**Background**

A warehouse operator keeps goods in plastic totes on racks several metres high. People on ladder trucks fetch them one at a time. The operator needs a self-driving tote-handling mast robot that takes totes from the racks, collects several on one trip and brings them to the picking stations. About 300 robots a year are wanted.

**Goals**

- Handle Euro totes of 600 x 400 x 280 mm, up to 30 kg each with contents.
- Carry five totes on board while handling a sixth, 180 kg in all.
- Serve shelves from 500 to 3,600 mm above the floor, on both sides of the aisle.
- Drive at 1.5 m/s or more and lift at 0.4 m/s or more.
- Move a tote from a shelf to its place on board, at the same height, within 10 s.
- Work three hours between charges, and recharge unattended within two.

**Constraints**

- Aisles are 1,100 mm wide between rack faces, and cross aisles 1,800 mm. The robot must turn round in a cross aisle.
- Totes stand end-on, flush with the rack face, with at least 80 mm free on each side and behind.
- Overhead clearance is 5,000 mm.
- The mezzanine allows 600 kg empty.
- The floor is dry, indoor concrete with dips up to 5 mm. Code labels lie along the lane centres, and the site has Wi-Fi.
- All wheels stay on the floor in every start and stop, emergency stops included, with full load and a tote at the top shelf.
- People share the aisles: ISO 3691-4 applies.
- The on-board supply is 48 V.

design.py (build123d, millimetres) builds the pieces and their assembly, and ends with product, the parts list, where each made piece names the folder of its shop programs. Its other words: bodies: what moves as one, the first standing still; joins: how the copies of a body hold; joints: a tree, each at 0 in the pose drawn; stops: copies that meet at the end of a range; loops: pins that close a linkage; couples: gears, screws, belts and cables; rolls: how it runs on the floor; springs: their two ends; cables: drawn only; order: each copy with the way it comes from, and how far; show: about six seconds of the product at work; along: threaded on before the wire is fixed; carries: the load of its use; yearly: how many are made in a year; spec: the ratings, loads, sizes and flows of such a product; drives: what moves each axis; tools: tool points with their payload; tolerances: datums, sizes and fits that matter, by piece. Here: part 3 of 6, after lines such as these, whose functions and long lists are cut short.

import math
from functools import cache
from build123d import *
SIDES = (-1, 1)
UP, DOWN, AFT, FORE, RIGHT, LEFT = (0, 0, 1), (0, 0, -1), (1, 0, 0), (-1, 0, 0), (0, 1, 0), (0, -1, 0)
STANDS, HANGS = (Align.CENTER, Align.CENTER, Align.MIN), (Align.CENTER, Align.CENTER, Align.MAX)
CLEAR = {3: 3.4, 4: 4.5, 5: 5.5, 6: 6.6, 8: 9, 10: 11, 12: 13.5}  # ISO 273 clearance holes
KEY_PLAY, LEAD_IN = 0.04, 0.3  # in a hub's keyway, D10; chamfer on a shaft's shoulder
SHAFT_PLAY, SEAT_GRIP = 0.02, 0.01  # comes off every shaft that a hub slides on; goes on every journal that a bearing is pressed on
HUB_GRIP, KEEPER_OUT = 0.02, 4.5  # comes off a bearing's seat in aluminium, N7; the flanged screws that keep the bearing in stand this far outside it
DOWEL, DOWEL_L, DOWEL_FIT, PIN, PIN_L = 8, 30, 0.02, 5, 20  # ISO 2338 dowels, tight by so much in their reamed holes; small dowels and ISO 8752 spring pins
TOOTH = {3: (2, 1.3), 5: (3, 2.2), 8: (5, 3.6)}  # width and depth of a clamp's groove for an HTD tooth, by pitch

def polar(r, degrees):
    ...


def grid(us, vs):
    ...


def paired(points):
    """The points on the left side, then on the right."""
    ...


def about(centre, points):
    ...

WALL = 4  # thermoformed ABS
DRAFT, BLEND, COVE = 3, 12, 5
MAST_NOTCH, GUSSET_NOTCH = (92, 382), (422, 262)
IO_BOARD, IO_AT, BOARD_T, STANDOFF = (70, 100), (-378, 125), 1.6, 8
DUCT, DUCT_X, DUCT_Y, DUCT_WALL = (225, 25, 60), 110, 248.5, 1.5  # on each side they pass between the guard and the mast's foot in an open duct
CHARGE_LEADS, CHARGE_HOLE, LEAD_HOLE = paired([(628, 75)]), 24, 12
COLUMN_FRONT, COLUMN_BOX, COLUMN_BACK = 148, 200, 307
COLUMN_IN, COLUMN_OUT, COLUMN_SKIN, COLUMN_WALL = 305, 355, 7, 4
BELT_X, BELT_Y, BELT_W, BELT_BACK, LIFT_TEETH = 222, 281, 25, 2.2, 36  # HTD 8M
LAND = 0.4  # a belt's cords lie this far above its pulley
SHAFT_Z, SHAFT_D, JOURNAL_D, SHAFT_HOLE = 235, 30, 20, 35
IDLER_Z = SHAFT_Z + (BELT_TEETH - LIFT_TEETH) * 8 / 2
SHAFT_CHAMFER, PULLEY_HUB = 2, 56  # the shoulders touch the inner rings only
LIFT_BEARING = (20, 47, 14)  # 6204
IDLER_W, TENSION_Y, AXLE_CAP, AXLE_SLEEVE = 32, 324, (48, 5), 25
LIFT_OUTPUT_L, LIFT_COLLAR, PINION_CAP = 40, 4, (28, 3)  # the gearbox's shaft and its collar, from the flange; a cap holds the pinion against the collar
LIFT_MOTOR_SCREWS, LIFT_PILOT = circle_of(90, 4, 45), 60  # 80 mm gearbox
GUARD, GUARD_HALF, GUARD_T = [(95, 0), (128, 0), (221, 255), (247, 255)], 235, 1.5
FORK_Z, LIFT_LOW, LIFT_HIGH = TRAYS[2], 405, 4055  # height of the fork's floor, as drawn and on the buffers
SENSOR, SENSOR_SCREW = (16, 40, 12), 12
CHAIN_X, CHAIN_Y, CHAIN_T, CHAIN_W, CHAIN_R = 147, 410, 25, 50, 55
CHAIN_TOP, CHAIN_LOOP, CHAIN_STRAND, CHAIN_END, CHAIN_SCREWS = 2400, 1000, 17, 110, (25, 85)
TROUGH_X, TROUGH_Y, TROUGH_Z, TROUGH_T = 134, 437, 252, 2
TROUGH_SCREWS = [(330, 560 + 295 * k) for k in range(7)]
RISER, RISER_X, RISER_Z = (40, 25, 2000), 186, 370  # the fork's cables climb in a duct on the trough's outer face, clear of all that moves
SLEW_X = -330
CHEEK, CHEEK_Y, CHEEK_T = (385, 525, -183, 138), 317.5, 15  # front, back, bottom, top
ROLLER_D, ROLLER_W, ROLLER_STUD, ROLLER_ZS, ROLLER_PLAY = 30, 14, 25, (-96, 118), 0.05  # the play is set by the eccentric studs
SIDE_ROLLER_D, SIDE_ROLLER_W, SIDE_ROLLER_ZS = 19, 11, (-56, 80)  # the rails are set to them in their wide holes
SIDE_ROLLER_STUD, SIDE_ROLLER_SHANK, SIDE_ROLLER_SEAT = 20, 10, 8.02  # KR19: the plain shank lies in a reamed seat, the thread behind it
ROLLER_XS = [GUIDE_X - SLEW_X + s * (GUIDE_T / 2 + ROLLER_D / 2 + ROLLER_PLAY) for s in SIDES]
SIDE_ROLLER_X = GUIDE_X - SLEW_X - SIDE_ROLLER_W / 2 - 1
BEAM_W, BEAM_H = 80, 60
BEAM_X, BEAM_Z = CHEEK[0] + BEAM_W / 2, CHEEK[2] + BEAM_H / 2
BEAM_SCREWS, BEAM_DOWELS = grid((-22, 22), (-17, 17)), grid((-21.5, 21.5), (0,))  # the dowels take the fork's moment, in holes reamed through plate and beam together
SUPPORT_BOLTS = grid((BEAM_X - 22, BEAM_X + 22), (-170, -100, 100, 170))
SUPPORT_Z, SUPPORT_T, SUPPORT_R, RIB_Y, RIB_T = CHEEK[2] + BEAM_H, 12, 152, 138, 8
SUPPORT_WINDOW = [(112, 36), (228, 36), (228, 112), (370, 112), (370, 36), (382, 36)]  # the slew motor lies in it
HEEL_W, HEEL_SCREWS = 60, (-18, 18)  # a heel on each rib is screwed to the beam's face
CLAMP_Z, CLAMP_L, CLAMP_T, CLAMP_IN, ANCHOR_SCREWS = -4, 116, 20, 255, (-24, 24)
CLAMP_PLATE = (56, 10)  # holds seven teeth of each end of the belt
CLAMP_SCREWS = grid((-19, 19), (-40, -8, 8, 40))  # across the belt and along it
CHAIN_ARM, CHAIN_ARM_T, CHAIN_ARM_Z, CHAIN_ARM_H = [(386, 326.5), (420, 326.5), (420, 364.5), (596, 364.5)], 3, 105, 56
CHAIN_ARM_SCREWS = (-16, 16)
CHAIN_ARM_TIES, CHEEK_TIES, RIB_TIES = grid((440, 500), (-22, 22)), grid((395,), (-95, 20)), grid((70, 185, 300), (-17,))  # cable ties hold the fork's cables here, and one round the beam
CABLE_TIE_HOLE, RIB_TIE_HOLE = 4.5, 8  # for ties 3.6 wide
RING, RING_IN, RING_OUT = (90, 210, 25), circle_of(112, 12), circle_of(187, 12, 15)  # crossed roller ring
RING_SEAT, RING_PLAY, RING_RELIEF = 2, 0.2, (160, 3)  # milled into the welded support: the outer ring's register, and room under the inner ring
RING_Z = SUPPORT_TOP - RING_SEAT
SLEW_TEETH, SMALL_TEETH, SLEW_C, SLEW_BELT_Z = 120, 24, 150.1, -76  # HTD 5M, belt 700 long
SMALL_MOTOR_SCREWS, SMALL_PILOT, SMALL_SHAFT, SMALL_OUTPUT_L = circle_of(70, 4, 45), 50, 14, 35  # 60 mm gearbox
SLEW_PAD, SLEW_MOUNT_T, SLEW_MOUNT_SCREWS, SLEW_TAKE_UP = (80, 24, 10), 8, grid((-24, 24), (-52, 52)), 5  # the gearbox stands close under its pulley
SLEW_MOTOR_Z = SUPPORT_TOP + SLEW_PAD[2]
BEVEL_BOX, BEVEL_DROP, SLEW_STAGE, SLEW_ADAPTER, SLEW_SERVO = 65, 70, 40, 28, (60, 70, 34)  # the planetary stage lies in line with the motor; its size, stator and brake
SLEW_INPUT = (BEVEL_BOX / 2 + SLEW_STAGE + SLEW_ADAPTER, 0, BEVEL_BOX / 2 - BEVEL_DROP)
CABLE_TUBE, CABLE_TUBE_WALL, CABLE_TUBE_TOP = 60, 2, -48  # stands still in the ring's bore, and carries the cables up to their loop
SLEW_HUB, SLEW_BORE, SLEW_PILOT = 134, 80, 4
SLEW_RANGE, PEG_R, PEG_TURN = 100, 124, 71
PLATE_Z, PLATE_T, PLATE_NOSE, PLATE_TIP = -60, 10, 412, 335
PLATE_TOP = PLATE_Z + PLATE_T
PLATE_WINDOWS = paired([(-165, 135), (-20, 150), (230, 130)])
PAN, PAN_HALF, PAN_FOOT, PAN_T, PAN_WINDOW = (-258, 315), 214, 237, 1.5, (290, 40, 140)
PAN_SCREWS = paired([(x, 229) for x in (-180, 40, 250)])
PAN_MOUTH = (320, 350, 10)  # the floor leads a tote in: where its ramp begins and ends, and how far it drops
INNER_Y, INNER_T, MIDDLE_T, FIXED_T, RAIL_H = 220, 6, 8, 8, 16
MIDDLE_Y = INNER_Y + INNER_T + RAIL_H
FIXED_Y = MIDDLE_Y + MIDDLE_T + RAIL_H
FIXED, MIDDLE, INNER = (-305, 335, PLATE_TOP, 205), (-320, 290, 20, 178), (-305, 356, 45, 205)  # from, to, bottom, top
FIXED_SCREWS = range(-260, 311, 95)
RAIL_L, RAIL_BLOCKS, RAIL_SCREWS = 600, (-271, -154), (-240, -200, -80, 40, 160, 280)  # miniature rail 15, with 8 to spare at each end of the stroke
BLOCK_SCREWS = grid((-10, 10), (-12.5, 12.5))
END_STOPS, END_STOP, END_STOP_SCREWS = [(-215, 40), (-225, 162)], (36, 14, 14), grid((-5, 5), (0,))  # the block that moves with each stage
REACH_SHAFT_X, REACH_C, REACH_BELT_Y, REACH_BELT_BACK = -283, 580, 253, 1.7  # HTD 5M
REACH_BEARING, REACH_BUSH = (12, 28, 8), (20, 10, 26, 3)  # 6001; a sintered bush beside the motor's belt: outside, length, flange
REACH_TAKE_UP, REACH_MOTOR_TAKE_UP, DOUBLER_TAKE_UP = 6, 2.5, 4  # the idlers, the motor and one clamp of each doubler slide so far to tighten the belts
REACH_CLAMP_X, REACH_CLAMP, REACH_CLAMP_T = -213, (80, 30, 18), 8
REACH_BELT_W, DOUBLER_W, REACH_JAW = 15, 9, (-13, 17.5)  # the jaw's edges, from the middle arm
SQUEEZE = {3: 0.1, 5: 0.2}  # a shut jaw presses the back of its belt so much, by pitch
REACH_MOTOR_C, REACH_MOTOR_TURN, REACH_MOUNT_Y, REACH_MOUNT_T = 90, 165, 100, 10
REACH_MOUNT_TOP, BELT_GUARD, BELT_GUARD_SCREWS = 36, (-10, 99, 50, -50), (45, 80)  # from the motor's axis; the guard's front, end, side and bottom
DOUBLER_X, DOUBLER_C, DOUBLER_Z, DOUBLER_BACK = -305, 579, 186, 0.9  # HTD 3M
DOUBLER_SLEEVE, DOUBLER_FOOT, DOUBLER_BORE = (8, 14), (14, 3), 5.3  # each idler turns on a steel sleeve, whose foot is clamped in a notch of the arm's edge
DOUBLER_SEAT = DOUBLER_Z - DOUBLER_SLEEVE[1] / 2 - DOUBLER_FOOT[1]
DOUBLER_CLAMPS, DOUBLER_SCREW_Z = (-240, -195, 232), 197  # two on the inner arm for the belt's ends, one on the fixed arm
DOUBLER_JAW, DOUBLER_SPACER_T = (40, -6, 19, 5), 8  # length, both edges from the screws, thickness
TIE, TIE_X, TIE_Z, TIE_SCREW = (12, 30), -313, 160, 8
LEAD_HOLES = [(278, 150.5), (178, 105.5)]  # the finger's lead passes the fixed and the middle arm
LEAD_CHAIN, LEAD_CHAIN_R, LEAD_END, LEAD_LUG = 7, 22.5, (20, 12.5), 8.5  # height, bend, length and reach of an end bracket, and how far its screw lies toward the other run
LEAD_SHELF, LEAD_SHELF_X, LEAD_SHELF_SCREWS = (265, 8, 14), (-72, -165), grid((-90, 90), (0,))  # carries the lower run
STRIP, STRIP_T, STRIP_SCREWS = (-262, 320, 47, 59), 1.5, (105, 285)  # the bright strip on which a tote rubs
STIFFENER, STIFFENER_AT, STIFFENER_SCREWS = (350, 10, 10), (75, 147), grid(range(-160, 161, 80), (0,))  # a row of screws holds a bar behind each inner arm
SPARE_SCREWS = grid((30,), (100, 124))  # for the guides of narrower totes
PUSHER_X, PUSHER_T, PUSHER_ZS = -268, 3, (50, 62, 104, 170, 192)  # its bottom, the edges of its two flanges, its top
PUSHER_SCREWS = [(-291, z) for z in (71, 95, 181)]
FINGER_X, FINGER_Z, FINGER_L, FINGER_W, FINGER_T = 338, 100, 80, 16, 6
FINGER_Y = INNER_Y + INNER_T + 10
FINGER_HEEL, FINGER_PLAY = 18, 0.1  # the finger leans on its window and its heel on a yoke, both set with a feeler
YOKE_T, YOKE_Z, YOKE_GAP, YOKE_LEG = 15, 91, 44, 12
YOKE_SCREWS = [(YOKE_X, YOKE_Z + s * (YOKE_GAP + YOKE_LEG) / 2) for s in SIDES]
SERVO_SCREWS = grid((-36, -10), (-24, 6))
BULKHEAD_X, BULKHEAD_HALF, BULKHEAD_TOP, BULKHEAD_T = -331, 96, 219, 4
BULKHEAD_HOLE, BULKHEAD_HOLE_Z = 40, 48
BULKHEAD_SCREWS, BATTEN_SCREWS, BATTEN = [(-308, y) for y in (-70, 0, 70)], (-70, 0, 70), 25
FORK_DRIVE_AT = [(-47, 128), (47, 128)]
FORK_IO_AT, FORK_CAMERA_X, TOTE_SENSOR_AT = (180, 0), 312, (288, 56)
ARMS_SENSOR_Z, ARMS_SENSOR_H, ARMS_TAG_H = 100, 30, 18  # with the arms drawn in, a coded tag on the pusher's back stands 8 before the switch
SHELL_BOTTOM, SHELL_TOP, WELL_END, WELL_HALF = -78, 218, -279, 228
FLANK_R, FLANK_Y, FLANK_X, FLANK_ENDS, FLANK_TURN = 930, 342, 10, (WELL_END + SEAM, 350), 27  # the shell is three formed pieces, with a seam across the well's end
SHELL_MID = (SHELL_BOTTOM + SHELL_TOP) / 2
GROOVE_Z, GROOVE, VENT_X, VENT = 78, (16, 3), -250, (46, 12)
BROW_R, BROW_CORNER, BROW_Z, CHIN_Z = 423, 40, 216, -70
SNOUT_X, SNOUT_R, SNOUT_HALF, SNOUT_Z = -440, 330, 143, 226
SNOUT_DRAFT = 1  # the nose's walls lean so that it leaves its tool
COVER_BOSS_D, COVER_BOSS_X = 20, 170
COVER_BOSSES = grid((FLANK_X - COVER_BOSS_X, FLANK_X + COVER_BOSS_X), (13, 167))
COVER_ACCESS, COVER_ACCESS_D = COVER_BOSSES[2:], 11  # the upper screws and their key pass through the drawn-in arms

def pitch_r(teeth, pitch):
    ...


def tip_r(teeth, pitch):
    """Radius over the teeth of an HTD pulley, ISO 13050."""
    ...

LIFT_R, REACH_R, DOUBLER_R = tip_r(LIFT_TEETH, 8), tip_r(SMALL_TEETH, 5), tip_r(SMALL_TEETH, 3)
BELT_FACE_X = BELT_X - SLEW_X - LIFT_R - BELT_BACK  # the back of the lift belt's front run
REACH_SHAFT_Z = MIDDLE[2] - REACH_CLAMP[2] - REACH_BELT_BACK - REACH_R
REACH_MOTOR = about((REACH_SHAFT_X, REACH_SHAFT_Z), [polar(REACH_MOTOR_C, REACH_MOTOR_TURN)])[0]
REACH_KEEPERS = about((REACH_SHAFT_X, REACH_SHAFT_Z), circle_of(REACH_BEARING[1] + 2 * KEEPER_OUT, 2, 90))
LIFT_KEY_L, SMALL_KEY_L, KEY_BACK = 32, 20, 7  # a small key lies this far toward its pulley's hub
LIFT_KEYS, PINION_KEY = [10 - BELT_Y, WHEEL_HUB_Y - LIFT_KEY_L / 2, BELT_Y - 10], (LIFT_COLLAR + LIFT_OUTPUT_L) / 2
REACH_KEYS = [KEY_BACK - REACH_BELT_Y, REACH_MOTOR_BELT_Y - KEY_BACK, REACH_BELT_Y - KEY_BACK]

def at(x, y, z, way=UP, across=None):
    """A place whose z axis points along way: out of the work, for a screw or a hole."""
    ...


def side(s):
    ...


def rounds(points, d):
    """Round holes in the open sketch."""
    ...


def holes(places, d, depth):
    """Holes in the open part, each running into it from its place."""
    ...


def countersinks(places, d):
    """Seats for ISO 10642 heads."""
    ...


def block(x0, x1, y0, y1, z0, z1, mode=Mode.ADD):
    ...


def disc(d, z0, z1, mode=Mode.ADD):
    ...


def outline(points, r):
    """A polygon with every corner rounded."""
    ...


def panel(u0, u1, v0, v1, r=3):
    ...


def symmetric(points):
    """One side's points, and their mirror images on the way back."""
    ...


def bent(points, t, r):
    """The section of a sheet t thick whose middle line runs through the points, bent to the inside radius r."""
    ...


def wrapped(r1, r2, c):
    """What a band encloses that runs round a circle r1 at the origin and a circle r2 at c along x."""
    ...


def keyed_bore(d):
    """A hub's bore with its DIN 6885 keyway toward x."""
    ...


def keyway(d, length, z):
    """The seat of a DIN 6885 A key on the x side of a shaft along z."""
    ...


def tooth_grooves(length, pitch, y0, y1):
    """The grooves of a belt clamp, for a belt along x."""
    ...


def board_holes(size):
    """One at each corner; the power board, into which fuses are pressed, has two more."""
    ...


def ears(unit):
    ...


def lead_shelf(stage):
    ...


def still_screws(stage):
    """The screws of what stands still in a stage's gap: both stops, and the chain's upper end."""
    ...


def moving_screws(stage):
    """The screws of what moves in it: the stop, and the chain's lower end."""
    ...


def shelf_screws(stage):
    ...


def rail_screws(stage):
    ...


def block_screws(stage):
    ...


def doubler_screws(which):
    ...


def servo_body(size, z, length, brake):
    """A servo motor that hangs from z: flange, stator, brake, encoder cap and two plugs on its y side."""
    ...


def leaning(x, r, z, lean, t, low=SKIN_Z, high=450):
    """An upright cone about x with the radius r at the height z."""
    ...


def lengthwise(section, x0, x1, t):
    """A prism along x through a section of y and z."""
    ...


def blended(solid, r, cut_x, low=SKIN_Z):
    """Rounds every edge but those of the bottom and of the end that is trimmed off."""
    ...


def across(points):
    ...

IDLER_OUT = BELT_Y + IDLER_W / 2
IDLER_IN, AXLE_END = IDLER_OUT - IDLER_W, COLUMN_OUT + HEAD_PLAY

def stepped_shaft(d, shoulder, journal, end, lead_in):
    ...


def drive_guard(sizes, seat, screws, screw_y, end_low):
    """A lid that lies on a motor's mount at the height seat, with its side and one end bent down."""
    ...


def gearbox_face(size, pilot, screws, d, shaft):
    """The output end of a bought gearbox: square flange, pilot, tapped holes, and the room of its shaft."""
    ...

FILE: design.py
def output_shaft(d, length, key_z, key_l):
    with BuildPart() as shaft:
        disc(d - SHAFT_PLAY, -21.9, length)
        chamfer(shaft.edges().group_by(Axis.Z)[-1], 0.5)
        disc(d + 6, -21.9, -14.1)
        add(keyway(d, key_l, key_z), mode=Mode.SUBTRACT)
    return shaft.part


def make_lift_motor():
    with BuildPart() as case:
        add(gearbox_face(80, LIFT_PILOT, LIFT_MOTOR_SCREWS, 6, JOURNAL_D))
        disc(78, -28, -100)
        add(servo_body(80, -100, 115, 45))
    return case.part


def make_lift_output():
    with BuildPart() as shaft:
        add(output_shaft(JOURNAL_D, LIFT_OUTPUT_L, PINION_KEY, LIFT_KEY_L))
        disc(JOURNAL_D + 5, 3.1, LIFT_COLLAR)
        holes([at(0, 0, LIFT_OUTPUT_L)], 6, 16)  # DIN 332 DR
    return shaft.part


def htd_outline(teeth, pitch):
    """Round grooves, 0.62 pitch wide and 0.43 pitch deep; one lies on x."""
    r, step = tip_r(teeth, pitch), 360 / teeth
    half = math.degrees(0.31 * pitch / r)
    grooves = [Edge.make_three_point_arc(polar(r, k * step - half), polar(r - 0.43 * pitch, k * step), polar(r, k * step + half)) for k in range(teeth)]
    lands = [Edge.make_three_point_arc(polar(r, k * step + half), polar(r, (k + 0.5) * step), polar(r, (k + 1) * step - half)) for k in range(teeth)]
    return Wire([edge for pair in zip(grooves, lands) for edge in pair])


@cache
def toothed_wheel(teeth, pitch, face, flanged=True):
    """The teeth and flanges of an HTD pulley, centred on its belt."""
    r, flange = tip_r(teeth, pitch), 1 if pitch < 5 else 1.5
    with BuildPart() as wheel:
        extrude(Face(htd_outline(teeth, pitch)).moved(Pos(0, 0, -face / 2)), amount=face)
        if flanged:
            with Locations(*[(0, 0, s * (face + flange) / 2) for s in SIDES]):
                Cylinder(r + pitch / 2, flange)
    return wheel.part


def keyed_pulley(teeth, pitch, face, bore, hub_d, hub_l, screw):
    with BuildPart() as pulley:
        add(toothed_wheel(teeth, pitch, face))
        disc(hub_d, -face / 2, -face / 2 - 1.5 - hub_l)
        extrude(keyed_bore(bore), amount=face + hub_l, both=True, mode=Mode.SUBTRACT)
        holes([at(hub_d / 2, 0, -face / 2 - 1.5 - hub_l / 2, AFT)], screw, hub_d / 2)
    return pulley.part


def make_lift_pulley():
    return keyed_pulley(LIFT_TEETH, 8, BELT_W + 2, SHAFT_D, PULLEY_HUB, 12, 6)


def make_idler():
    with BuildPart() as idler:
        add(toothed_wheel(LIFT_TEETH, 8, BELT_W + 2))
        holes([at(0, 0, s * IDLER_W / 2, (0, 0, s)) for s in SIDES], LIFT_BEARING[1], 2)
        Hole(SHAFT_D / 2 + 0.03)
        disc(SHAFT_D + 4.1, -10.05, 10.05, Mode.SUBTRACT)  # the balls' races
    return idler.part


def make_idler_hub():
    with BuildPart() as hub:
        Cylinder(SHAFT_D / 2, IDLER_W)
        disc(SHAFT_D + 4, -10, 10)
        Hole(JOURNAL_D / 2)
    return hub.part


def make_idler_axle():
    with BuildPart() as axle:
        add(stepped_shaft(SHAFT_D, IDLER_IN, JOURNAL_D, AXLE_END, SHAFT_CHAMFER))
        holes([at(JOURNAL_D / 2 + 0.5, 0, s * TENSION_Y, AFT) for s in SIDES], 8, JOURNAL_D + 1)
        holes([at(0, 0, s * AXLE_END, (0, 0, s)) for s in SIDES], 8, 22)
    return axle.part


def make_axle_cap():
    with BuildPart() as cap:
        disc(AXLE_CAP[0], 0, AXLE_CAP[1])
        Hole(CLEAR[8] / 2)
    return cap.part


def make_axle_sleeve():
    with BuildPart() as sleeve:
        disc(AXLE_SLEEVE, 0, COLUMN_OUT - IDLER_OUT)
        Hole(AXLE_SLEEVE / 2 - 2)
        holes([at(AXLE_SLEEVE / 2, 0, TENSION_Y - IDLER_OUT, AFT)], CLEAR[8], AXLE_SLEEVE)
    return sleeve.part


def clamped_belt(r, c, back, width, runs=1):
    """An open belt round two equal pulleys, whose ends meet in a clamp; its run on the y side is clamped."""
    with BuildPart() as belt:  # drawn closed, and without the teeth that lie in the clamps' grooves
        with BuildSketch():
            add(wrapped(r + back, r + back, c))
            add(wrapped(r + LAND, r + LAND, c), mode=Mode.SUBTRACT)
            for s, length in zip((1, -1)[:runs], (c + 2, c - 20)):
                with Locations((c / 2, s * (r + (LAND + 0.1) / 2))):
                    Rectangle(length, LAND + 0.1)
        extrude(amount=width / 2, both=True)
    return belt.part


def endless_belt(teeth1, teeth2, c):
    """An HTD 5M belt, 15 wide, with its teeth in the grooves of both pulleys."""
    r1, r2, land = pitch_r(teeth1, 5), pitch_r(teeth2, 5), pitch_r(teeth1, 5) - tip_r(teeth1, 5)
    a = math.acos((r1 - r2) / c)
    arc, run = r1 * (math.pi - a), c * math.sin(a)
    teeth = []
    for k in range(round((arc + run + r2 * a) / 5) + 1):
        s = 5 * k
        turn = math.pi - s / r1 if s < arc else a - max(s - arc - run, 0) / r2
        gone = min(max(s - arc, 0) / run, 1)
        x, y = polar(r1 + (r2 - r1) * gone - land - 0.55, math.degrees(turn))
        teeth += [(x + c * gone, y), (x + c * gone, -y)][:2 if abs(y) > 1 else 1]
    with BuildPart() as belt:
        with BuildSketch():
            add(wrapped(r1 - land + REACH_BELT_BACK, r2 - land + REACH_BELT_BACK, c))
            add(wrapped(r1 - land, r2 - land, c), mode=Mode.SUBTRACT)
            with Locations(*teeth):
                Circle(1.4)
        extrude(amount=7.5, both=True)
    return belt.part


def make_lift_belt():
    return clamped_belt(LIFT_R, IDLER_Z - SHAFT_Z, BELT_BACK, BELT_W)


# ---------------------------------------------------------------- energy chain

CHAIN_TAIL = FORK_Z + CHAIN_ARM_Z + CHAIN_ARM_H / 2


def make_chain_trough():
    t = TROUGH_T
    with BuildPart() as trough:
        with BuildSketch(Plane.XY.offset(TROUGH_Z)):
            add(bent([(TROUGH_X, TROUGH_Y + t / 2), (COLUMN_BACK + t / 2, TROUGH_Y + t / 2), (COLUMN_BACK + t / 2, COLUMN_IN + 8)], t, t))
        extrude(amount=CHAIN_TOP - TROUGH_Z)
        block(COLUMN_BACK - 1, COLUMN_BACK + t + 1, COLUMN_IN, MAST_NOTCH[1], 0, 505, Mode.SUBTRACT)  # clears the gusset
        holes([at(COLUMN_BACK + t, y, z, AFT) for y, z in TROUGH_SCREWS], CLEAR[5], t)
        holes([at(CHAIN_X, TROUGH_Y + t, CHAIN_TOP - v, RIGHT) for v in CHAIN_SCREWS], CLEAR[5], t)
    return trough.part


def make_riser_duct():
    with BuildPart() as duct:  # drawn in one with its lid
        with BuildSketch():
            RectangleRounded(*RISER[:2], 2)
            offset(amount=-DUCT_WALL, mode=Mode.SUBTRACT)
        extrude(amount=RISER[2])
    return duct.part


def chain_end(length, reach, screws):
    """The bracket at an end of the chain, with a pad that reaches to what carries it."""
    with BuildPart() as end:
        Box(CHAIN_T, CHAIN_W, length, align=HANGS)
        block(-CHAIN_T / 2, CHAIN_T / 2, 0, reach, -length, 0)
        Box(CHAIN_T - 6, CHAIN_W - 16, length, align=HANGS, mode=Mode.SUBTRACT)
        holes([at(0, reach, -v, RIGHT) for v in screws], 5, reach - CHAIN_W / 2 + 8)
    return end.part


def make_chain_anchor():
    return chain_end(CHAIN_END, TROUGH_Y - CHAIN_Y, CHAIN_SCREWS)


def make_chain_driver():
    return chain_end(CHAIN_ARM_H, CHAIN_Y - CHAIN_ARM[-1][1] - CHAIN_ARM_T / 2, [CHAIN_ARM_H / 2 + v for v in CHAIN_ARM_SCREWS])


# ---------------------------------------------------------------- carriage

CLAMP_X = BELT_FACE_X - CLAMP_T / 2
CHAIN_ARM_X = CHAIN_ARM[0][0] + 12
CHAIN_DRIVER_X = CHAIN_X + 2 * CHAIN_R - SLEW_X


def make_carriage_plate():
    with BuildPart() as plate:
        with BuildSketch(Plane.XZ):
            add(panel(*CHEEK, 8))
            for z in SIDE_ROLLER_ZS:
                add(panel(SIDE_ROLLER_X, CHEEK[1] + 20, z - 13, z + 13, 3), mode=Mode.SUBTRACT)
            rounds(grid(ROLLER_XS, ROLLER_ZS), 12.05)
            rounds(about((BEAM_X, BEAM_Z), BEAM_SCREWS) + [(CLAMP_X, CLAMP_Z + v) for v in ANCHOR_SCREWS], CLEAR[8])
            rounds(about((BEAM_X, BEAM_Z), BEAM_DOWELS), DOWEL - DOWEL_FIT)
            rounds([(CHAIN_ARM_X, CHAIN_ARM_Z + v) for v in CHAIN_ARM_SCREWS], 6)
            rounds(CHEEK_TIES, CABLE_TIE_HOLE)
        extrude(amount=CHEEK_T / 2, both=True)
        studs = [at(SIDE_ROLLER_X, 0, z, AFT) for z in SIDE_ROLLER_ZS]
        holes(studs, 8, SIDE_ROLLER_STUD + 5)
        holes(studs, SIDE_ROLLER_SEAT, SIDE_ROLLER_SHANK + 0.5)
    return plate.part


def follower_stud(d, thread, length, width, collar):
    """The stud of a cam follower; it bears on z = 0 and carries its roller above."""
    with BuildPart() as stud:
        disc(thread, -length, 0)
        disc(d * 0.7, 0, collar)
        disc(d * 0.5, collar, collar + width)
        disc(d * 0.7, collar + width - 1.5, collar + width)
        with BuildSketch(Plane.XY.offset(collar + width)):
            RegularPolygon(thread / 4, 6, major_radius=False)
        extrude(amount=-5, mode=Mode.SUBTRACT)
    return stud.part


def follower_ring(d, width, collar):
    with BuildPart() as ring:
        disc(d, collar + 0.1, collar + width)
        chamfer(ring.edges().filter_by(GeomType.CIRCLE), 0.5)
        Hole(d * 0.25 + 0.02)
        disc(d * 0.7 + 0.2, collar + width - 1.6, collar + width, Mode.SUBTRACT)
    return ring.part


def make_roller_stud():
    return follower_stud(ROLLER_D, 12, ROLLER_STUD, ROLLER_W, 1)  # its throw of 0.4 is left out


def make_roller():
    return follower_ring(ROLLER_D, ROLLER_W, 1)


def make_side_roller_stud():
    return follower_stud(SIDE_ROLLER_D, 8, SIDE_ROLLER_STUD, SIDE_ROLLER_W, 1)


def make_side_roller():
    return follower_ring(SIDE_ROLLER_D - 2 * ROLLER_PLAY, SIDE_ROLLER_W, 1)


def beam_section():
    with BuildSketch() as section:
        RectangleRounded(BEAM_W, BEAM_H, 3)
        RectangleRounded(28, BEAM_H - 14, 3, mode=Mode.SUBTRACT)
        for s in SIDES:
            add(panel(s * 29, s * 36, -9, 9, 1.5), mode=Mode.SUBTRACT)  # slots in the sides
            with Locations((s * BEAM_W / 2, 0)):
                Rectangle(12, 8, mode=Mode.SUBTRACT)
            with Locations((0, s * BEAM_H / 2)):  # grooves above and below
                RectangleRounded(10, 6, 1.5, mode=Mode.SUBTRACT)
            for v in SIDES:
                add(panel(s * 30, s * 36, v * 13, v * 26, 1.5), mode=Mode.SUBTRACT)
    return section.sketch


def make_carriage_beam():
    half = CHEEK_Y - CHEEK_T / 2
    with BuildPart() as beam:
        with BuildSketch(Plane.XZ):
            add(beam_section())
        extrude(amount=half, both=True)
        holes([at(u, s * half, v, side(s)) for s in SIDES for u, v in BEAM_SCREWS], 8, 26)
        holes([at(u, s * half, v, side(s)) for s in SIDES for u, v in BEAM_DOWELS], DOWEL - DOWEL_FIT, DOWEL_L - CHEEK_T + 3)
        holes([at(-BEAM_W / 2, s * RIB_Y + v, 0, FORE) for s in SIDES for v in HEEL_SCREWS], 6, BEAM_W / 2)
        holes([at(x - BEAM_X, y, BEAM_H / 2) for x, y in SUPPORT_BOLTS], 8, 23)
    return beam.part

def make_belt_anchor():
    with BuildPart() as anchor:
        block(-CLAMP_T, 0, CLAMP_IN - BELT_Y, CHEEK_Y - CHEEK_T / 2 - BELT_Y, -CLAMP_L / 2, CLAMP_L / 2)
        holes([at(-CLAMP_T / 2, CHEEK_Y - CHEEK_T / 2 - BELT_Y, v, RIGHT) for v in ANCHOR_SCREWS], 8, 21)
        holes([at(0, u, v, AFT) for u, v in CLAMP_SCREWS], CLEAR[6], CLAMP_T)
    return anchor.part


def make_belt_clamp():
    with BuildPart() as clamp:
        with BuildSketch():
            RectangleRounded(CLAMP_L, CLAMP_PLATE[0], 4)
            rounds([(v, u) for u, v in CLAMP_SCREWS], 6)
        extrude(amount=-CLAMP_PLATE[1])
        extrude(tooth_grooves(CLAMP_L, 8, -BELT_W / 2, BELT_W / 2), amount=-TOOTH[8][1], mode=Mode.SUBTRACT)
    return clamp.part


def make_chain_arm():
    t = CHAIN_ARM_T
    with BuildPart() as arm:
        with BuildSketch():
            add(bent(CHAIN_ARM, t, t))
        extrude(amount=CHAIN_ARM_H / 2, both=True)
        holes([at(CHAIN_ARM_X, CHAIN_ARM[0][1] + t / 2, v, RIGHT) for v in CHAIN_ARM_SCREWS], CLEAR[6], t)
        holes([at(CHAIN_DRIVER_X, CHAIN_ARM[-1][1] + t / 2, v, RIGHT) for v in CHAIN_ARM_SCREWS], CLEAR[5], t)
        holes([at(x, CHAIN_ARM[-1][1] + t / 2, v, RIGHT) for x, v in CHAIN_ARM_TIES], CABLE_TIE_HOLE, t)
    return arm.part


PEGS = [polar(PEG_R, s * PEG_TURN) for s in SIDES]
SLEW_HOME_SCREWS = [(-PEG_R, s * SENSOR_SCREW) for s in SIDES]  # at slew 0 the fork's peg stands 2 above this switch


def make_support_plate():
    with BuildPart() as plate:
        with BuildSketch():
            Circle(SUPPORT_R)
            add(outline(symmetric([(0, SUPPORT_R), (300, SUPPORT_R), (CHEEK[0], 190), (CHEEK[0] + BEAM_W - 4, 190)]), 4))
            add(outline(symmetric(SUPPORT_WINDOW), 5), mode=Mode.SUBTRACT)
            rounds([(0, 0)], CABLE_TUBE + 0.3)
            rounds(RING_OUT + PEGS, 8)
            rounds(SLEW_HOME_SCREWS, 4)
            rounds(SUPPORT_BOLTS, CLEAR[8])
        extrude(amount=SUPPORT_T)
        holes([at(0, 0, SUPPORT_T)], RING[1] + RING_PLAY, RING_SEAT)
        holes([at(0, 0, SUPPORT_T)], *RING_RELIEF)
    return plate.part


def make_support_rib():
    end = CHEEK[0] - RIB_T
    with BuildPart() as rib:
        with BuildSketch(Plane.XZ):
            add(outline([(-40, 0), (end, 0), (end, 3 - BEAM_H), (250, 3 - BEAM_H), (-40, -14)], 2))
            rounds(RIB_TIES, RIB_TIE_HOLE)
        extrude(amount=RIB_T / 2, both=True)
    return rib.part


def make_support_heel():
    with BuildPart() as heel:
        with BuildSketch(Plane.YZ):
            add(panel(-HEEL_W / 2, HEEL_W / 2, 3 - BEAM_H, 0, 2))
            rounds([(v, -BEAM_H / 2) for v in HEEL_SCREWS], CLEAR[6])
        extrude(amount=-RIB_T)
    return heel.part


def make_slew_pad():
    with BuildPart() as pad:
        with BuildSketch():
            RectangleRounded(*SLEW_PAD[:2], 3)
            rounds([(x, 0) for x, y in SLEW_MOUNT_SCREWS if y > 0], 6)
        extrude(amount=SLEW_PAD[2])
    return pad.part


def make_slew_mount():
    with BuildPart() as mount:
        with BuildSketch():
            RectangleRounded(SLEW_PAD[0], 2 * SLEW_MOUNT_SCREWS[-1][1] + SLEW_PAD[1], 6)
            rounds([(0, 0)], SMALL_PILOT + 0.2)
            rounds(SMALL_MOTOR_SCREWS, CLEAR[5])
            with Locations(*SLEW_MOUNT_SCREWS):  # slots tighten the slew belt
                SlotCenterToCenter(SLEW_TAKE_UP, CLEAR[6], mode=Mode.SUBTRACT)
        extrude(amount=SLEW_MOUNT_T)
    return mount.part


def make_cable_tube():
    with BuildPart() as tube:
        disc(CABLE_TUBE, 0, CABLE_TUBE_TOP - SUPPORT_Z)
        Hole(CABLE_TUBE / 2 - CABLE_TUBE_WALL)
    return tube.part


def make_slew_motor():
    size, stator, brake = SLEW_SERVO
    with BuildPart() as drive:
        add(servo_body(size, 0, stator, brake))
        Box(size, size, SLEW_ADAPTER, align=STANDS)  # motor flange with its coupling
        disc(size + 2, SLEW_ADAPTER, SLEW_ADAPTER + SLEW_STAGE)  # planetary stage
    with BuildPart() as case:
        add(gearbox_face(BEVEL_BOX, SMALL_PILOT, SMALL_MOTOR_SCREWS, 5, SMALL_SHAFT))
        block(-BEVEL_BOX / 2, BEVEL_BOX / 2, -BEVEL_BOX / 2, BEVEL_BOX / 2, -28, -BEVEL_DROP)  # bevel stage
        add(drive.part.moved(Pos(SLEW_INPUT) * Rot(0, -90, 0)))
    return case.part


def make_slew_output():
    return output_shaft(SMALL_SHAFT, SMALL_OUTPUT_L, SLEW_BELT_Z - KEY_BACK - SLEW_MOTOR_Z, SMALL_KEY_L)


def make_small_pulley():
    return keyed_pulley(SMALL_TEETH, 5, 17, SMALL_SHAFT, 28, 8, 4)


def make_slew_ring_outer():
    with BuildPart() as ring:
        disc(RING[1] - SHAFT_PLAY, 0, RING[2])
        chamfer(ring.edges().filter_by(GeomType.CIRCLE), 0.5)
        Hole(73.8)
        disc(157.6, 8, 17, Mode.SUBTRACT)  # the rollers' race
        with Locations(*[(x, y, RING[2]) for x, y in RING_OUT]):
            CounterBoreHole(4.5, 7, 8.6)
    return ring.part


def make_slew_ring_inner():
    with BuildPart() as ring:
        disc(147.5, 0, RING[2])
        disc(157.5, 8.03, 16.97)
        Hole(RING[0] / 2)
        holes([at(x, y, RING[2]) for x, y in RING_IN], 8, RING[2])
    return ring.part


def make_slew_pulley():
    low, high = RING_Z + RING[2] - SLEW_BELT_Z, PLATE_Z - SLEW_BELT_Z
    with BuildPart() as pulley:
        add(toothed_wheel(SLEW_TEETH, 5, 17, flanged=False))
        disc(SLEW_HUB, low, high)
        disc(RING[0] - SHAFT_PLAY, low - SLEW_PILOT, low)  # pilot in the ring
        chamfer(pulley.edges().group_by(Axis.Z)[0], 0.5)
        Hole(SLEW_BORE / 2)
        holes([at(x, y, high) for x, y in RING_IN], CLEAR[8], high - low)
    return pulley.part


def make_slew_belt():
    return endless_belt(SLEW_TEETH, SMALL_TEETH, SLEW_C)


# ---------------------------------------------------------------- fork

FIXED_MID, MIDDLE_MID, INNER_MID = FIXED_Y + FIXED_T / 2, MIDDLE_Y + MIDDLE_T / 2, INNER_Y + INNER_T / 2
MOUNT_SCREWS = [(REACH_MOTOR[0] + u, REACH_MOUNT_Y + REACH_MOUNT_T / 2) for u in (-14, 68)]
FORK_CAMERA_SCREWS = [(FORK_CAMERA_X, y) for y in (-25, 25)]
TOTE_SENSOR_SCREWS = about(TOTE_SENSOR_AT, [(s * SENSOR_SCREW, 0) for s in SIDES])
REACH_CLAMP_UP = [(REACH_CLAMP_X + u, MIDDLE_MID) for u in (-30, 30)]
REACH_CLAMP_DOWN = [(REACH_CLAMP_X + u, MIDDLE_Y - 4.5) for u in (-16, 16)]
REACH_IDLER = (REACH_SHAFT_X + REACH_C, REACH_SHAFT_Z)
STRIP_HOLES = [(x, lead_shelf(1)[1]) for x in STRIP_SCREWS]
ARMS_SENSOR_SCREWS = [(0, ARMS_SENSOR_Z + s * SENSOR_SCREW) for s in SIDES]
SHAFT_FROM_MOTOR = (REACH_SHAFT_X - REACH_MOTOR[0], REACH_SHAFT_Z - REACH_MOTOR[1])


def make_fork_base():
    with BuildPart() as plate:
        with BuildSketch() as shape:
            Circle(PLATE_NOSE)
            add(panel(-PLATE_NOSE - 5, PLATE_TIP, -FIXED_Y - FIXED_T - 2, FIXED_Y + FIXED_T + 2), mode=Mode.INTERSECT)
            add(panel(0, PLATE_TIP, -FIXED_Y - FIXED_T - 2, FIXED_Y + FIXED_T + 2, 6))
            rounds([(0, 0)], 76)
            with Locations(*PLATE_WINDOWS):
                RectangleRounded(110, 110, 20, mode=Mode.SUBTRACT)
            rounds(RING_IN, CLEAR[8])
            rounds([(-PEG_R, 0)], 8)
            rounds(paired([(x, FIXED_MID) for x in FIXED_SCREWS]), CLEAR[4])
            rounds(MOUNT_SCREWS, CLEAR[5])
            rounds(PAN_SCREWS + BULKHEAD_SCREWS, 5)
            rounds(FORK_CAMERA_SCREWS + TOTE_SENSOR_SCREWS, 4)
            rounds(about(FORK_IO_AT, board_holes(IO_BOARD)), 3)
        extrude(amount=PLATE_T)
    return plate.part


def make_fork_floor():
    t, half = PAN_T, PAN_HALF - PAN_T / 2
    with BuildPart() as pan:
        with BuildSketch(Plane.YZ.offset(PAN[0])):
            add(bent(across([(PAN_FOOT, PLATE_TOP + t / 2), (half, PLATE_TOP + t / 2), (half, -t / 2)]), t, t))
        extrude(amount=PAN[1] - PAN[0])
        with BuildSketch(Plane.XZ):
            add(bent([(PAN[1], -t / 2), (PAN_MOUTH[0], -t / 2), (PAN_MOUTH[1], -t / 2 - PAN_MOUTH[2])], t, t))
        extrude(amount=PAN_HALF - 3 * t, both=True)
        with BuildSketch():
            with Locations((PAN_WINDOW[0], 0)):
                RectangleRounded(*PAN_WINDOW[1:], 4)
        extrude(amount=-t, mode=Mode.SUBTRACT)
        holes([at(x, y, PLATE_TOP + t) for x, y in PAN_SCREWS], CLEAR[5], t)
    return pan.part


def make_fixed_arm():
    with BuildPart() as arm:
        with BuildSketch(Plane.XZ):
            add(panel(*FIXED, 4))
            rounds([(REACH_SHAFT_X, REACH_SHAFT_Z)], REACH_BEARING[1] - HUB_GRIP)
            rounds(REACH_KEEPERS, 5)
            with Locations(REACH_IDLER):
                SlotCenterToCenter(REACH_TAKE_UP, CLEAR[8], mode=Mode.SUBTRACT)
            rounds(rail_screws(0), 3)
            rounds(still_screws(0), CLEAR[4])
            rounds(COVER_BOSSES, CLEAR[5])
            rounds(doubler_screws(2), CLEAR[4])
            rounds(LEAD_HOLES[:1], LEAD_HOLE)
        extrude(amount=FIXED_T / 2, both=True)
        holes([at(x, 0, PLATE_TOP, DOWN) for x in FIXED_SCREWS], 4, 14)
    return arm.part


def make_middle_arm():
    with BuildPart() as arm:
        with BuildSketch(Plane.XZ):
            add(panel(*MIDDLE, 4))
            rounds(block_screws(0), CLEAR[3])
            rounds(rail_screws(1), 3)
            rounds(moving_screws(0) + shelf_screws(0) + still_screws(1), CLEAR[4])
            rounds([(TIE_X, TIE_Z + v) for v in (-TIE_SCREW, TIE_SCREW)], CLEAR[4])
            rounds(LEAD_HOLES[1:], LEAD_HOLE)
            rounds(COVER_ACCESS, COVER_ACCESS_D)
            with Locations(*[(DOUBLER_X + u, DOUBLER_SEAT) for u in (0, DOUBLER_C)]):
                RectangleRounded(DOUBLER_FOOT[0] + 3, 10, 1, align=(Align.CENTER, Align.MIN), mode=Mode.SUBTRACT)
            for x in (-30, 110, 225):
                with Locations((x, 62)):
                    SlotOverall(95, 40, mode=Mode.SUBTRACT)
        extrude(amount=MIDDLE_T / 2, both=True)
        holes([at(x, 0, MIDDLE[2], DOWN) for x, _ in REACH_CLAMP_UP], 4, 13)
        holes([at(DOUBLER_X + u, 0, DOUBLER_SEAT) for u in (0, DOUBLER_C)], 5, 16)
    return arm.part


def make_inner_arm():
    with BuildPart() as arm:
        with BuildSketch(Plane.XZ):
            add(panel(*INNER, 4))
            rounds(block_screws(1) + about((FINGER_X, FINGER_Z), SERVO_SCREWS), CLEAR[3])
            rounds(doubler_screws(0) + YOKE_SCREWS + moving_screws(1) + shelf_screws(1) + about(STIFFENER_AT, STIFFENER_SCREWS), CLEAR[4])
            rounds(COVER_ACCESS, COVER_ACCESS_D)
            with Locations(*doubler_screws(1)):
                SlotCenterToCenter(DOUBLER_TAKE_UP, CLEAR[4], mode=Mode.SUBTRACT)
            rounds(PUSHER_SCREWS + STRIP_HOLES + SPARE_SCREWS, 4)
            add(panel(FINGER_X - 1, FINGER_X + FINGER_T + FINGER_PLAY, FINGER_Z - 16, FINGER_Z + FINGER_L + 6, 0.5), mode=Mode.SUBTRACT)  # the finger swings through, and leans on its edge
        extrude(amount=INNER_T / 2, both=True)
    return arm.part


def make_arm_strip():
    with BuildPart() as strip:
        with BuildSketch(Plane.XZ):
            add(panel(*STRIP, 2))
            rounds(shelf_screws(1) + STRIP_HOLES, CLEAR[4])
        extrude(amount=STRIP_T / 2, both=True)
    return strip.part


def make_arm_stiffener():
    with BuildPart() as bar:
        Box(*STIFFENER, align=STANDS)
        holes([at(u, v, STIFFENER[2]) for u, v in STIFFENER_SCREWS], 4, STIFFENER[2])
    return bar.part


def make_arm_stop():
    length, _, height = END_STOP
    with BuildPart() as stop:
        Box(*END_STOP, align=STANDS)
        holes([at(u, v, height) for u, v in END_STOP_SCREWS], 4, height)
        holes([at(s * length / 2, 0, height / 2, (s, 0, 0)) for s in SIDES], 4, 9)  # for the buffers
    return stop.part


def make_lead_shelf():
    with BuildPart() as shelf:
        Box(*LEAD_SHELF, align=STANDS)
        holes([at(u, v, LEAD_SHELF[2]) for u, v in LEAD_SHELF_SCREWS], 4, LEAD_SHELF[2])
    return shelf.part


def make_lead_end():
    """An end bracket of a finger's energy chain; it stands on its arm, with its screw's lug toward y."""
    length, reach = LEAD_END
    with BuildPart() as end:
        block(-length / 2, length / 2, -LEAD_CHAIN / 2, LEAD_LUG + 5, 0, reach)
        block(-length, length, -2.5, 2.5, RAIL_H / 2 - 2.5, RAIL_H / 2 + 2.5, Mode.SUBTRACT)
        holes([at(0, LEAD_LUG, reach)], 4, reach)
    return end.part


def make_tie_bar():
    with BuildPart() as bar:
        Box(TIE[0], 2 * MIDDLE_Y, TIE[1])
        holes([at(0, s * MIDDLE_Y, v, side(s)) for s in SIDES for v in (-TIE_SCREW, TIE_SCREW)], 4, 15)
    return bar.part


def make_pusher():
    t, (low, flange, gap0, gap1, high) = PUSHER_T, PUSHER_ZS
    with BuildPart() as pusher:
        with BuildSketch(Plane.XY.offset(low)):
            add(bent(symmetric([(INNER[0] + 3, INNER_Y - t / 2), (PUSHER_X - t / 2, INNER_Y - t / 2)]), t, t))
        extrude(amount=high - low)
        for s in SIDES:
            for z0, z1 in ((low, flange), (gap0, gap1)):  # clears the strip, and the screws of the rail blocks and the stop
                block(INNER[0], PUSHER_X + 1, s * (INNER_Y - 12), s * (INNER_Y + 1), z0, z1, Mode.SUBTRACT)
            holes([at(x, s * INNER_Y, z, side(s)) for x, z in PUSHER_SCREWS], CLEAR[4], t)
        holes([at(PUSHER_X, y, z, AFT) for y, z in ARMS_SENSOR_SCREWS], 3, t)
    return pusher.part


def rail_section(play):
    w, waist, h = 7.5 + play, 6.3 + play, 10
    with BuildSketch() as section:
        Polygon(*across([(w, -play), (w, 4.5), (waist, 5.8), (waist, 6.8), (w, 8), (w, h + play)]), align=None)
    return section.sketch


def make_arm_rail():
    with BuildPart() as rail:
        with BuildSketch(Plane.YZ):
            add(rail_section(0))
        extrude(amount=RAIL_L / 2, both=True)
        with Locations((0, 0, 10)):
            with GridLocations(40, 0, 15, 1):
                CounterBoreHole(1.75, 3, 4.5)
    return rail.part


def make_rail_block():
    with BuildPart() as carriage:
        block(-13.5, 13.5, -16, 16, 4, RAIL_H)
        block(-21, 21, -15.5, 15.5, 4, RAIL_H - 0.6)  # end caps with wipers
        with BuildSketch(Plane.YZ):
            add(rail_section(0.1))
        extrude(amount=22, both=True, mode=Mode.SUBTRACT)
        holes([at(u, v, RAIL_H) for u, v in BLOCK_SCREWS], 3, 5)
    return carriage.part


def make_reach_shaft():
    with BuildPart() as shaft:
        add(stepped_shaft(SMALL_SHAFT - SHAFT_PLAY, FIXED_Y, REACH_BEARING[0], FIXED_Y + FIXED_T, LEAD_IN))
        add([keyway(SMALL_SHAFT, SMALL_KEY_L, z) for z in REACH_KEYS], mode=Mode.SUBTRACT)
    return shaft.part


def make_reach_motor():
    with BuildPart() as case:
        add(gearbox_face(60, SMALL_PILOT, SMALL_MOTOR_SCREWS, 5, SMALL_SHAFT))
        disc(58, -28, -70)
        add(servo_body(60, -70, 105, 0))
    return case.part


def make_reach_output():
    return output_shaft(SMALL_SHAFT, SMALL_OUTPUT_L, REACH_KEYS[1] - REACH_MOUNT_Y, SMALL_KEY_L)


def make_reach_mount():
    low = PLATE_TOP - REACH_MOTOR[1]
    with BuildPart() as mount:
        with BuildSketch(Plane.XZ):
            add(outline([(-38, low), (105, low), (105, -10), (92, -2), (92, REACH_MOUNT_TOP), (-38, REACH_MOUNT_TOP)], 4))
            rounds([(0, 0)], SMALL_PILOT + REACH_MOTOR_TAKE_UP)
            rounds(SMALL_MOTOR_SCREWS, 5 + REACH_MOTOR_TAKE_UP)
            rounds([SHAFT_FROM_MOTOR], REACH_BUSH[0])
        extrude(amount=-REACH_MOUNT_T)
        holes([at(x - REACH_MOTOR[0], REACH_MOUNT_T / 2, low, DOWN) for x, _ in MOUNT_SCREWS], 5, 14)
        holes([at(x, REACH_MOUNT_T / 2, REACH_MOUNT_TOP) for x in BELT_GUARD_SCREWS], 4, 12)
    return mount.part


def make_reach_bush():
    outside, length, flange, flange_t = REACH_BUSH
    with BuildPart() as bush:
        disc(outside + 0.04, 0, flange_t - length)
        disc(flange, 0, flange_t)
        Hole((SMALL_SHAFT + 0.03) / 2)
    return bush.part


def make_belt_guard():
    (_, end, out, low), (x, z) = BELT_GUARD, SHAFT_FROM_MOTOR
    with BuildPart() as guard:
        add(drive_guard(BELT_GUARD, REACH_MOUNT_TOP, BELT_GUARD_SCREWS, REACH_MOUNT_T / 2, 0))
        block(x - 10, end, out - 2 * GUARD_T, out + 1, low - 1, z + 10, Mode.SUBTRACT)  # clears the shaft
    return guard.part


def make_reach_motor_belt():
    return endless_belt(SMALL_TEETH, SMALL_TEETH, REACH_MOTOR_C)


def make_reach_belt():
    return clamped_belt(REACH_R, REACH_C, REACH_BELT_BACK, REACH_BELT_W)


def make_reach_idler():
    with BuildPart() as idler:
        add(toothed_wheel(SMALL_TEETH, 5, 17))
        Hole(6.02)
    return idler.part


def make_reach_idler_hub():
    with BuildPart() as hub:
        disc(12, -10.1, 10.1)
        disc(18, REACH_BELT_Y - FIXED_Y, -10.1)
        disc(15, 10.1, 12)
        Hole(4.05)
    return hub.part


def make_arm_anchor():
    length, width, height = REACH_CLAMP
    with BuildPart() as anchor:
        block(-length / 2, length / 2, -width / 2 + 1, width / 2 + 1, -height, 0)
        seats = [at(x - REACH_CLAMP_X, 0, -height, DOWN) for x, _ in REACH_CLAMP_UP]
        holes(seats, CLEAR[4], height)
        countersinks(seats, 4)
        holes([at(x - REACH_CLAMP_X, y - MIDDLE_MID, 0) for x, y in REACH_CLAMP_DOWN], CLEAR[4], height)
    return anchor.part


def belt_channel(pitch, belt_y, belt_w, back):
    """The edges and the depth of the channel in which a jaw holds its belt."""
    return belt_y - TOOTH[pitch][0] / 2 - 0.5, belt_y + belt_w + 0.5, back - SQUEEZE[pitch]


def side_clamp(length, y0, y1, t, screws, pitch, belt_y, belt_w, back):
    """A jaw with its screws in a land on one side and a lip on the other; the belt lies between them, from belt_y outward, in a channel shallower than its back."""
    land, lip, deep = belt_channel(pitch, belt_y, belt_w, back)
    with BuildPart() as clamp:
        with BuildSketch():
            add(panel(-length / 2, length / 2, y0, y1, 0.5))
            rounds(screws, 4)
        extrude(amount=-t)
        block(-length, length, land, lip, 1, -deep, Mode.SUBTRACT)
        extrude(tooth_grooves(length, pitch, belt_y, y1 + 1), amount=-deep - TOOTH[pitch][1], mode=Mode.SUBTRACT)
    return clamp.part


ARM_CLAMP = (REACH_CLAMP[0], *REACH_JAW, REACH_CLAMP_T, [(x - REACH_CLAMP_X, y - MIDDLE_MID) for x, y in REACH_CLAMP_DOWN], 5, REACH_BELT_Y - MIDDLE_MID - REACH_BELT_W / 2, REACH_BELT_W, REACH_BELT_BACK)
DOUBLER_CLAMP = (*DOUBLER_JAW, [(-12, 0), (12, 0)], 3, DOUBLER_SCREW_Z - DOUBLER_Z - DOUBLER_W / 2, DOUBLER_W, DOUBLER_BACK)


def make_arm_clamp():
    return side_clamp(*ARM_CLAMP)


def make_doubler_pulley():
    bore, length = DOUBLER_SLEEVE
    with BuildPart() as pulley:
        add(toothed_wheel(SMALL_TEETH, 3, 11))
        Cylinder(bore / 2 + 1.5, length - 0.4)
        Hole(bore / 2)
    return pulley.part


def make_doubler_sleeve():
    (d, length), (foot_d, foot_t) = DOUBLER_SLEEVE, DOUBLER_FOOT
    with BuildPart() as sleeve:
        disc(d - 2 * SHAFT_PLAY, 0, foot_t + length)
        chamfer(sleeve.edges().group_by(Axis.Z)[-1], LEAD_IN)
        disc(foot_d, 0, foot_t)
        Hole(DOUBLER_BORE / 2)
    return sleeve.part


def make_doubler_belt():
    return clamped_belt(DOUBLER_R, DOUBLER_C, DOUBLER_BACK, DOUBLER_W, runs=2)


def make_doubler_spacer():
    length, y0, y1, _, screws = DOUBLER_CLAMP[:5]
    with BuildPart() as spacer:
        with BuildSketch():
            add(panel(-length / 2, length / 2, y0, y1, 2))
            rounds(screws, CLEAR[4])
        extrude(amount=DOUBLER_SPACER_T)
    return spacer.part


def make_doubler_clamp():
    return side_clamp(*DOUBLER_CLAMP)


def make_finger_servo():
    with BuildPart() as case:
        block(-10, 10, -30, 12, -45, -5)
        fillet(case.edges().filter_by(Axis.Z), 2)
        holes([at(0, 0, -5)], 8.05, 12)
        disc(9.1, -17, -13, Mode.SUBTRACT)
        holes([at(s * 10, v, u, (s, 0, 0)) for s in SIDES for u, v in SERVO_SCREWS], 3, 5)
    return case.part


HORN_SCREWS = [(0, -5.5), (0, 5.5)]


def make_servo_horn():
    with BuildPart() as horn:
        disc(18, -4.9, 0)
        disc(8, -16.9, -4.9)
        disc(9, -16.9, -13.1)
        holes([at(u, v, 0) for u, v in HORN_SCREWS], 3, 4.9)
    return horn.part


def make_finger():
    with BuildPart() as finger:
        with BuildSketch():
            Circle(9.5)
            with Locations((0, (FINGER_L - FINGER_HEEL) / 2)):
                SlotOverall(FINGER_L + FINGER_HEEL, FINGER_W, rotation=90)
            rounds(HORN_SCREWS, CLEAR[3])
        extrude(amount=FINGER_T)
    return finger.part


def make_finger_yoke():
    """Bridges the servo, and takes the thrust of the finger's heel off it."""
    half, high = YOKE_GAP / 2 + YOKE_LEG, FINGER_Y + FINGER_HEEL - INNER_Y - INNER_T
    with BuildPart() as yoke:
        with BuildSketch(Plane.YZ):
            add(panel(-half, half, 0, high, 1))
            add(panel(-YOKE_GAP / 2, YOKE_GAP / 2, -5, high - 7.5, 1), mode=Mode.SUBTRACT)
        extrude(amount=YOKE_T / 2, both=True)
        holes([at(0, z - YOKE_Z, 0, DOWN) for _, z in YOKE_SCREWS], 4, 14)
    return yoke.part


def make_bulkhead():
    t = BULKHEAD_T
    with BuildPart() as wall:
        with BuildSketch(Plane.XZ):
            add(bent([(BULKHEAD_X + t / 2, BULKHEAD_TOP), (BULKHEAD_X + t / 2, PLATE_TOP + t / 2), (BULKHEAD_X + 34, PLATE_TOP + t / 2)], t, t))
        extrude(amount=BULKHEAD_HALF, both=True)
        face = lambda points: [at(BULKHEAD_X + t, y, z, AFT) for y, z in points]
        holes([at(x, y, PLATE_TOP + t) for x, y in BULKHEAD_SCREWS], CLEAR[5], t)
        holes(face([(y, SNOUT_Z - WALL - BATTEN / 2) for y in BATTEN_SCREWS]), CLEAR[5], t)
        holes(face([p for c in FORK_DRIVE_AT for p in about(c, ears("Fork drive"))] + ARMS_SENSOR_SCREWS), 4, t)
        holes(face([(0, BULKHEAD_HOLE_Z)]), BULKHEAD_HOLE, t)  # cables
    return wall.part


def make_fork_camera():
    with BuildPart() as camera:
        block(-20, 20, -16, 16, 0, 34)
        fillet(camera.edges().filter_by(Axis.X), 3)
        with BuildSketch():
            SlotOverall(64, 16, rotation=90)
            rounds([(0, y) for _, y in FORK_CAMERA_SCREWS], CLEAR[4])
        extrude(amount=3)
        with Locations(at(20, 0, 19, AFT)):  # lens with its ring light
            Cylinder(12, 8, align=STANDS)
    return camera.part


def flank_line():
    """The middle of a side cover's wall: radius from the axis of its arc, and height from its middle."""
    depth, high, (width, deep) = FLANK_Y - WELL_HALF + 12, SHELL_TOP - SHELL_MID - WALL / 2, GROOVE
    slope = math.tan(math.radians(DRAFT))
    top = [(depth, high + 12 * slope), (WALL / 2, high - (depth - 12) * slope), (WALL / 2, GROOVE_Z + width / 2), (WALL / 2 + deep, GROOVE_Z), (WALL / 2, GROOVE_Z - width / 2)]
    return [(FLANK_R - d, z) for d, z in symmetric(top)]


def flank_sweep(section):
    """Turns a section about the upright axis of the side cover's arc, far enough to pass both its ends."""
    centre, start = (FLANK_X, FLANK_Y - FLANK_R, 0), 90 - FLANK_TURN
    with BuildPart() as band:
        with BuildSketch(Plane(centre, x_dir=polar(1, start), z_dir=polar(1, start - 90))):
            add(section)
        revolve(axis=Axis(centre, UP), revolution_arc=2 * FLANK_TURN)
    return band.part


def vent_openings():
    return [panel(VENT_X - VENT[0] / 2, VENT_X + VENT[0] / 2, s * GROOVE_Z - VENT[1] / 2, s * GROOVE_Z + VENT[1] / 2, 4) for s in SIDES]


def make_side_cover():
    with BuildPart() as cover:
        add(flank_sweep(bent(flank_line(), WALL, 4)))
        block(*FLANK_ENDS, WELL_HALF, FLANK_Y + 1, -200, 200, Mode.INTERSECT)
        with BuildSketch(Plane.XZ.offset(-FLANK_Y)):
            add(vent_openings())
        extrude(amount=FLANK_Y - FIXED_Y, mode=Mode.SUBTRACT)
    return cover.part


COVER_BOSS_LEAN = math.asin(COVER_BOSS_X / (FLANK_R - WALL))
COVER_BOSS_L = FLANK_Y - FLANK_R + (FLANK_R - WALL) * math.cos(COVER_BOSS_LEAN) - FIXED_Y - FIXED_T - 0.1  # 0.1 for the glue


def make_cover_boss():
    with BuildPart() as boss:
        disc(COVER_BOSS_D, 0, COVER_BOSS_L + 5)
        split(bisect_by=Plane((0, 0, COVER_BOSS_L), z_dir=(math.sin(COVER_BOSS_LEAN), 0, math.cos(COVER_BOSS_LEAN))), keep=Keep.BOTTOM)
        holes([at(0, 0, 0, DOWN)], 5, 17)
    return boss.part


def nose_skin(t):
    cut_x, low = WELL_END + 30, CHIN_Z - 25
    flare = (SNOUT_Z - low + 10) * math.tan(math.radians(SNOUT_DRAFT))
    snout = lengthwise(across([(SNOUT_HALF + flare, low - 10), (SNOUT_HALF, SNOUT_Z)]), cut_x, -2 * BROW_R, t)
    with BuildPart() as skin:
        add(leaning(0, BROW_R, BROW_Z, SNOUT_DRAFT, t, low, BROW_Z - t))
        split(bisect_by=Plane.YZ.offset(cut_x), keep=Keep.BOTTOM)
        for s in SIDES:  # the side covers' arcs run on into the corners
            add(leaning(FLANK_X, FLANK_R, SHELL_MID, SNOUT_DRAFT, t, low - 10).rotate(Axis((FLANK_X, 0, 0), UP), -90 * s - 90).moved(Pos(0, s * (FLANK_Y - FLANK_R))), mode=Mode.INTERSECT)
        fillet([e for e in skin.edges() if e.bounding_box().size.Z > 100 and e.center().X < cut_x - 1], BROW_CORNER - t)
        fillet([e for e in skin.edges().group_by(Axis.Z)[-1] if e.center().X < cut_x - 1], 10 - t)
        add(blended(snout & leaning(SNOUT_X + SNOUT_R, SNOUT_R, SNOUT_Z, SNOUT_DRAFT, t, low), 10 - t, cut_x, low))
    return skin.part


def make_nose_cover():
    with BuildPart() as cover:
        add(nose_skin(0))
        add(nose_skin(WALL), mode=Mode.SUBTRACT)
        block(-2 * BROW_R, WELL_END, -FLANK_Y, FLANK_Y, CHIN_Z, SNOUT_Z + 1, Mode.INTERSECT)
    return cover.part
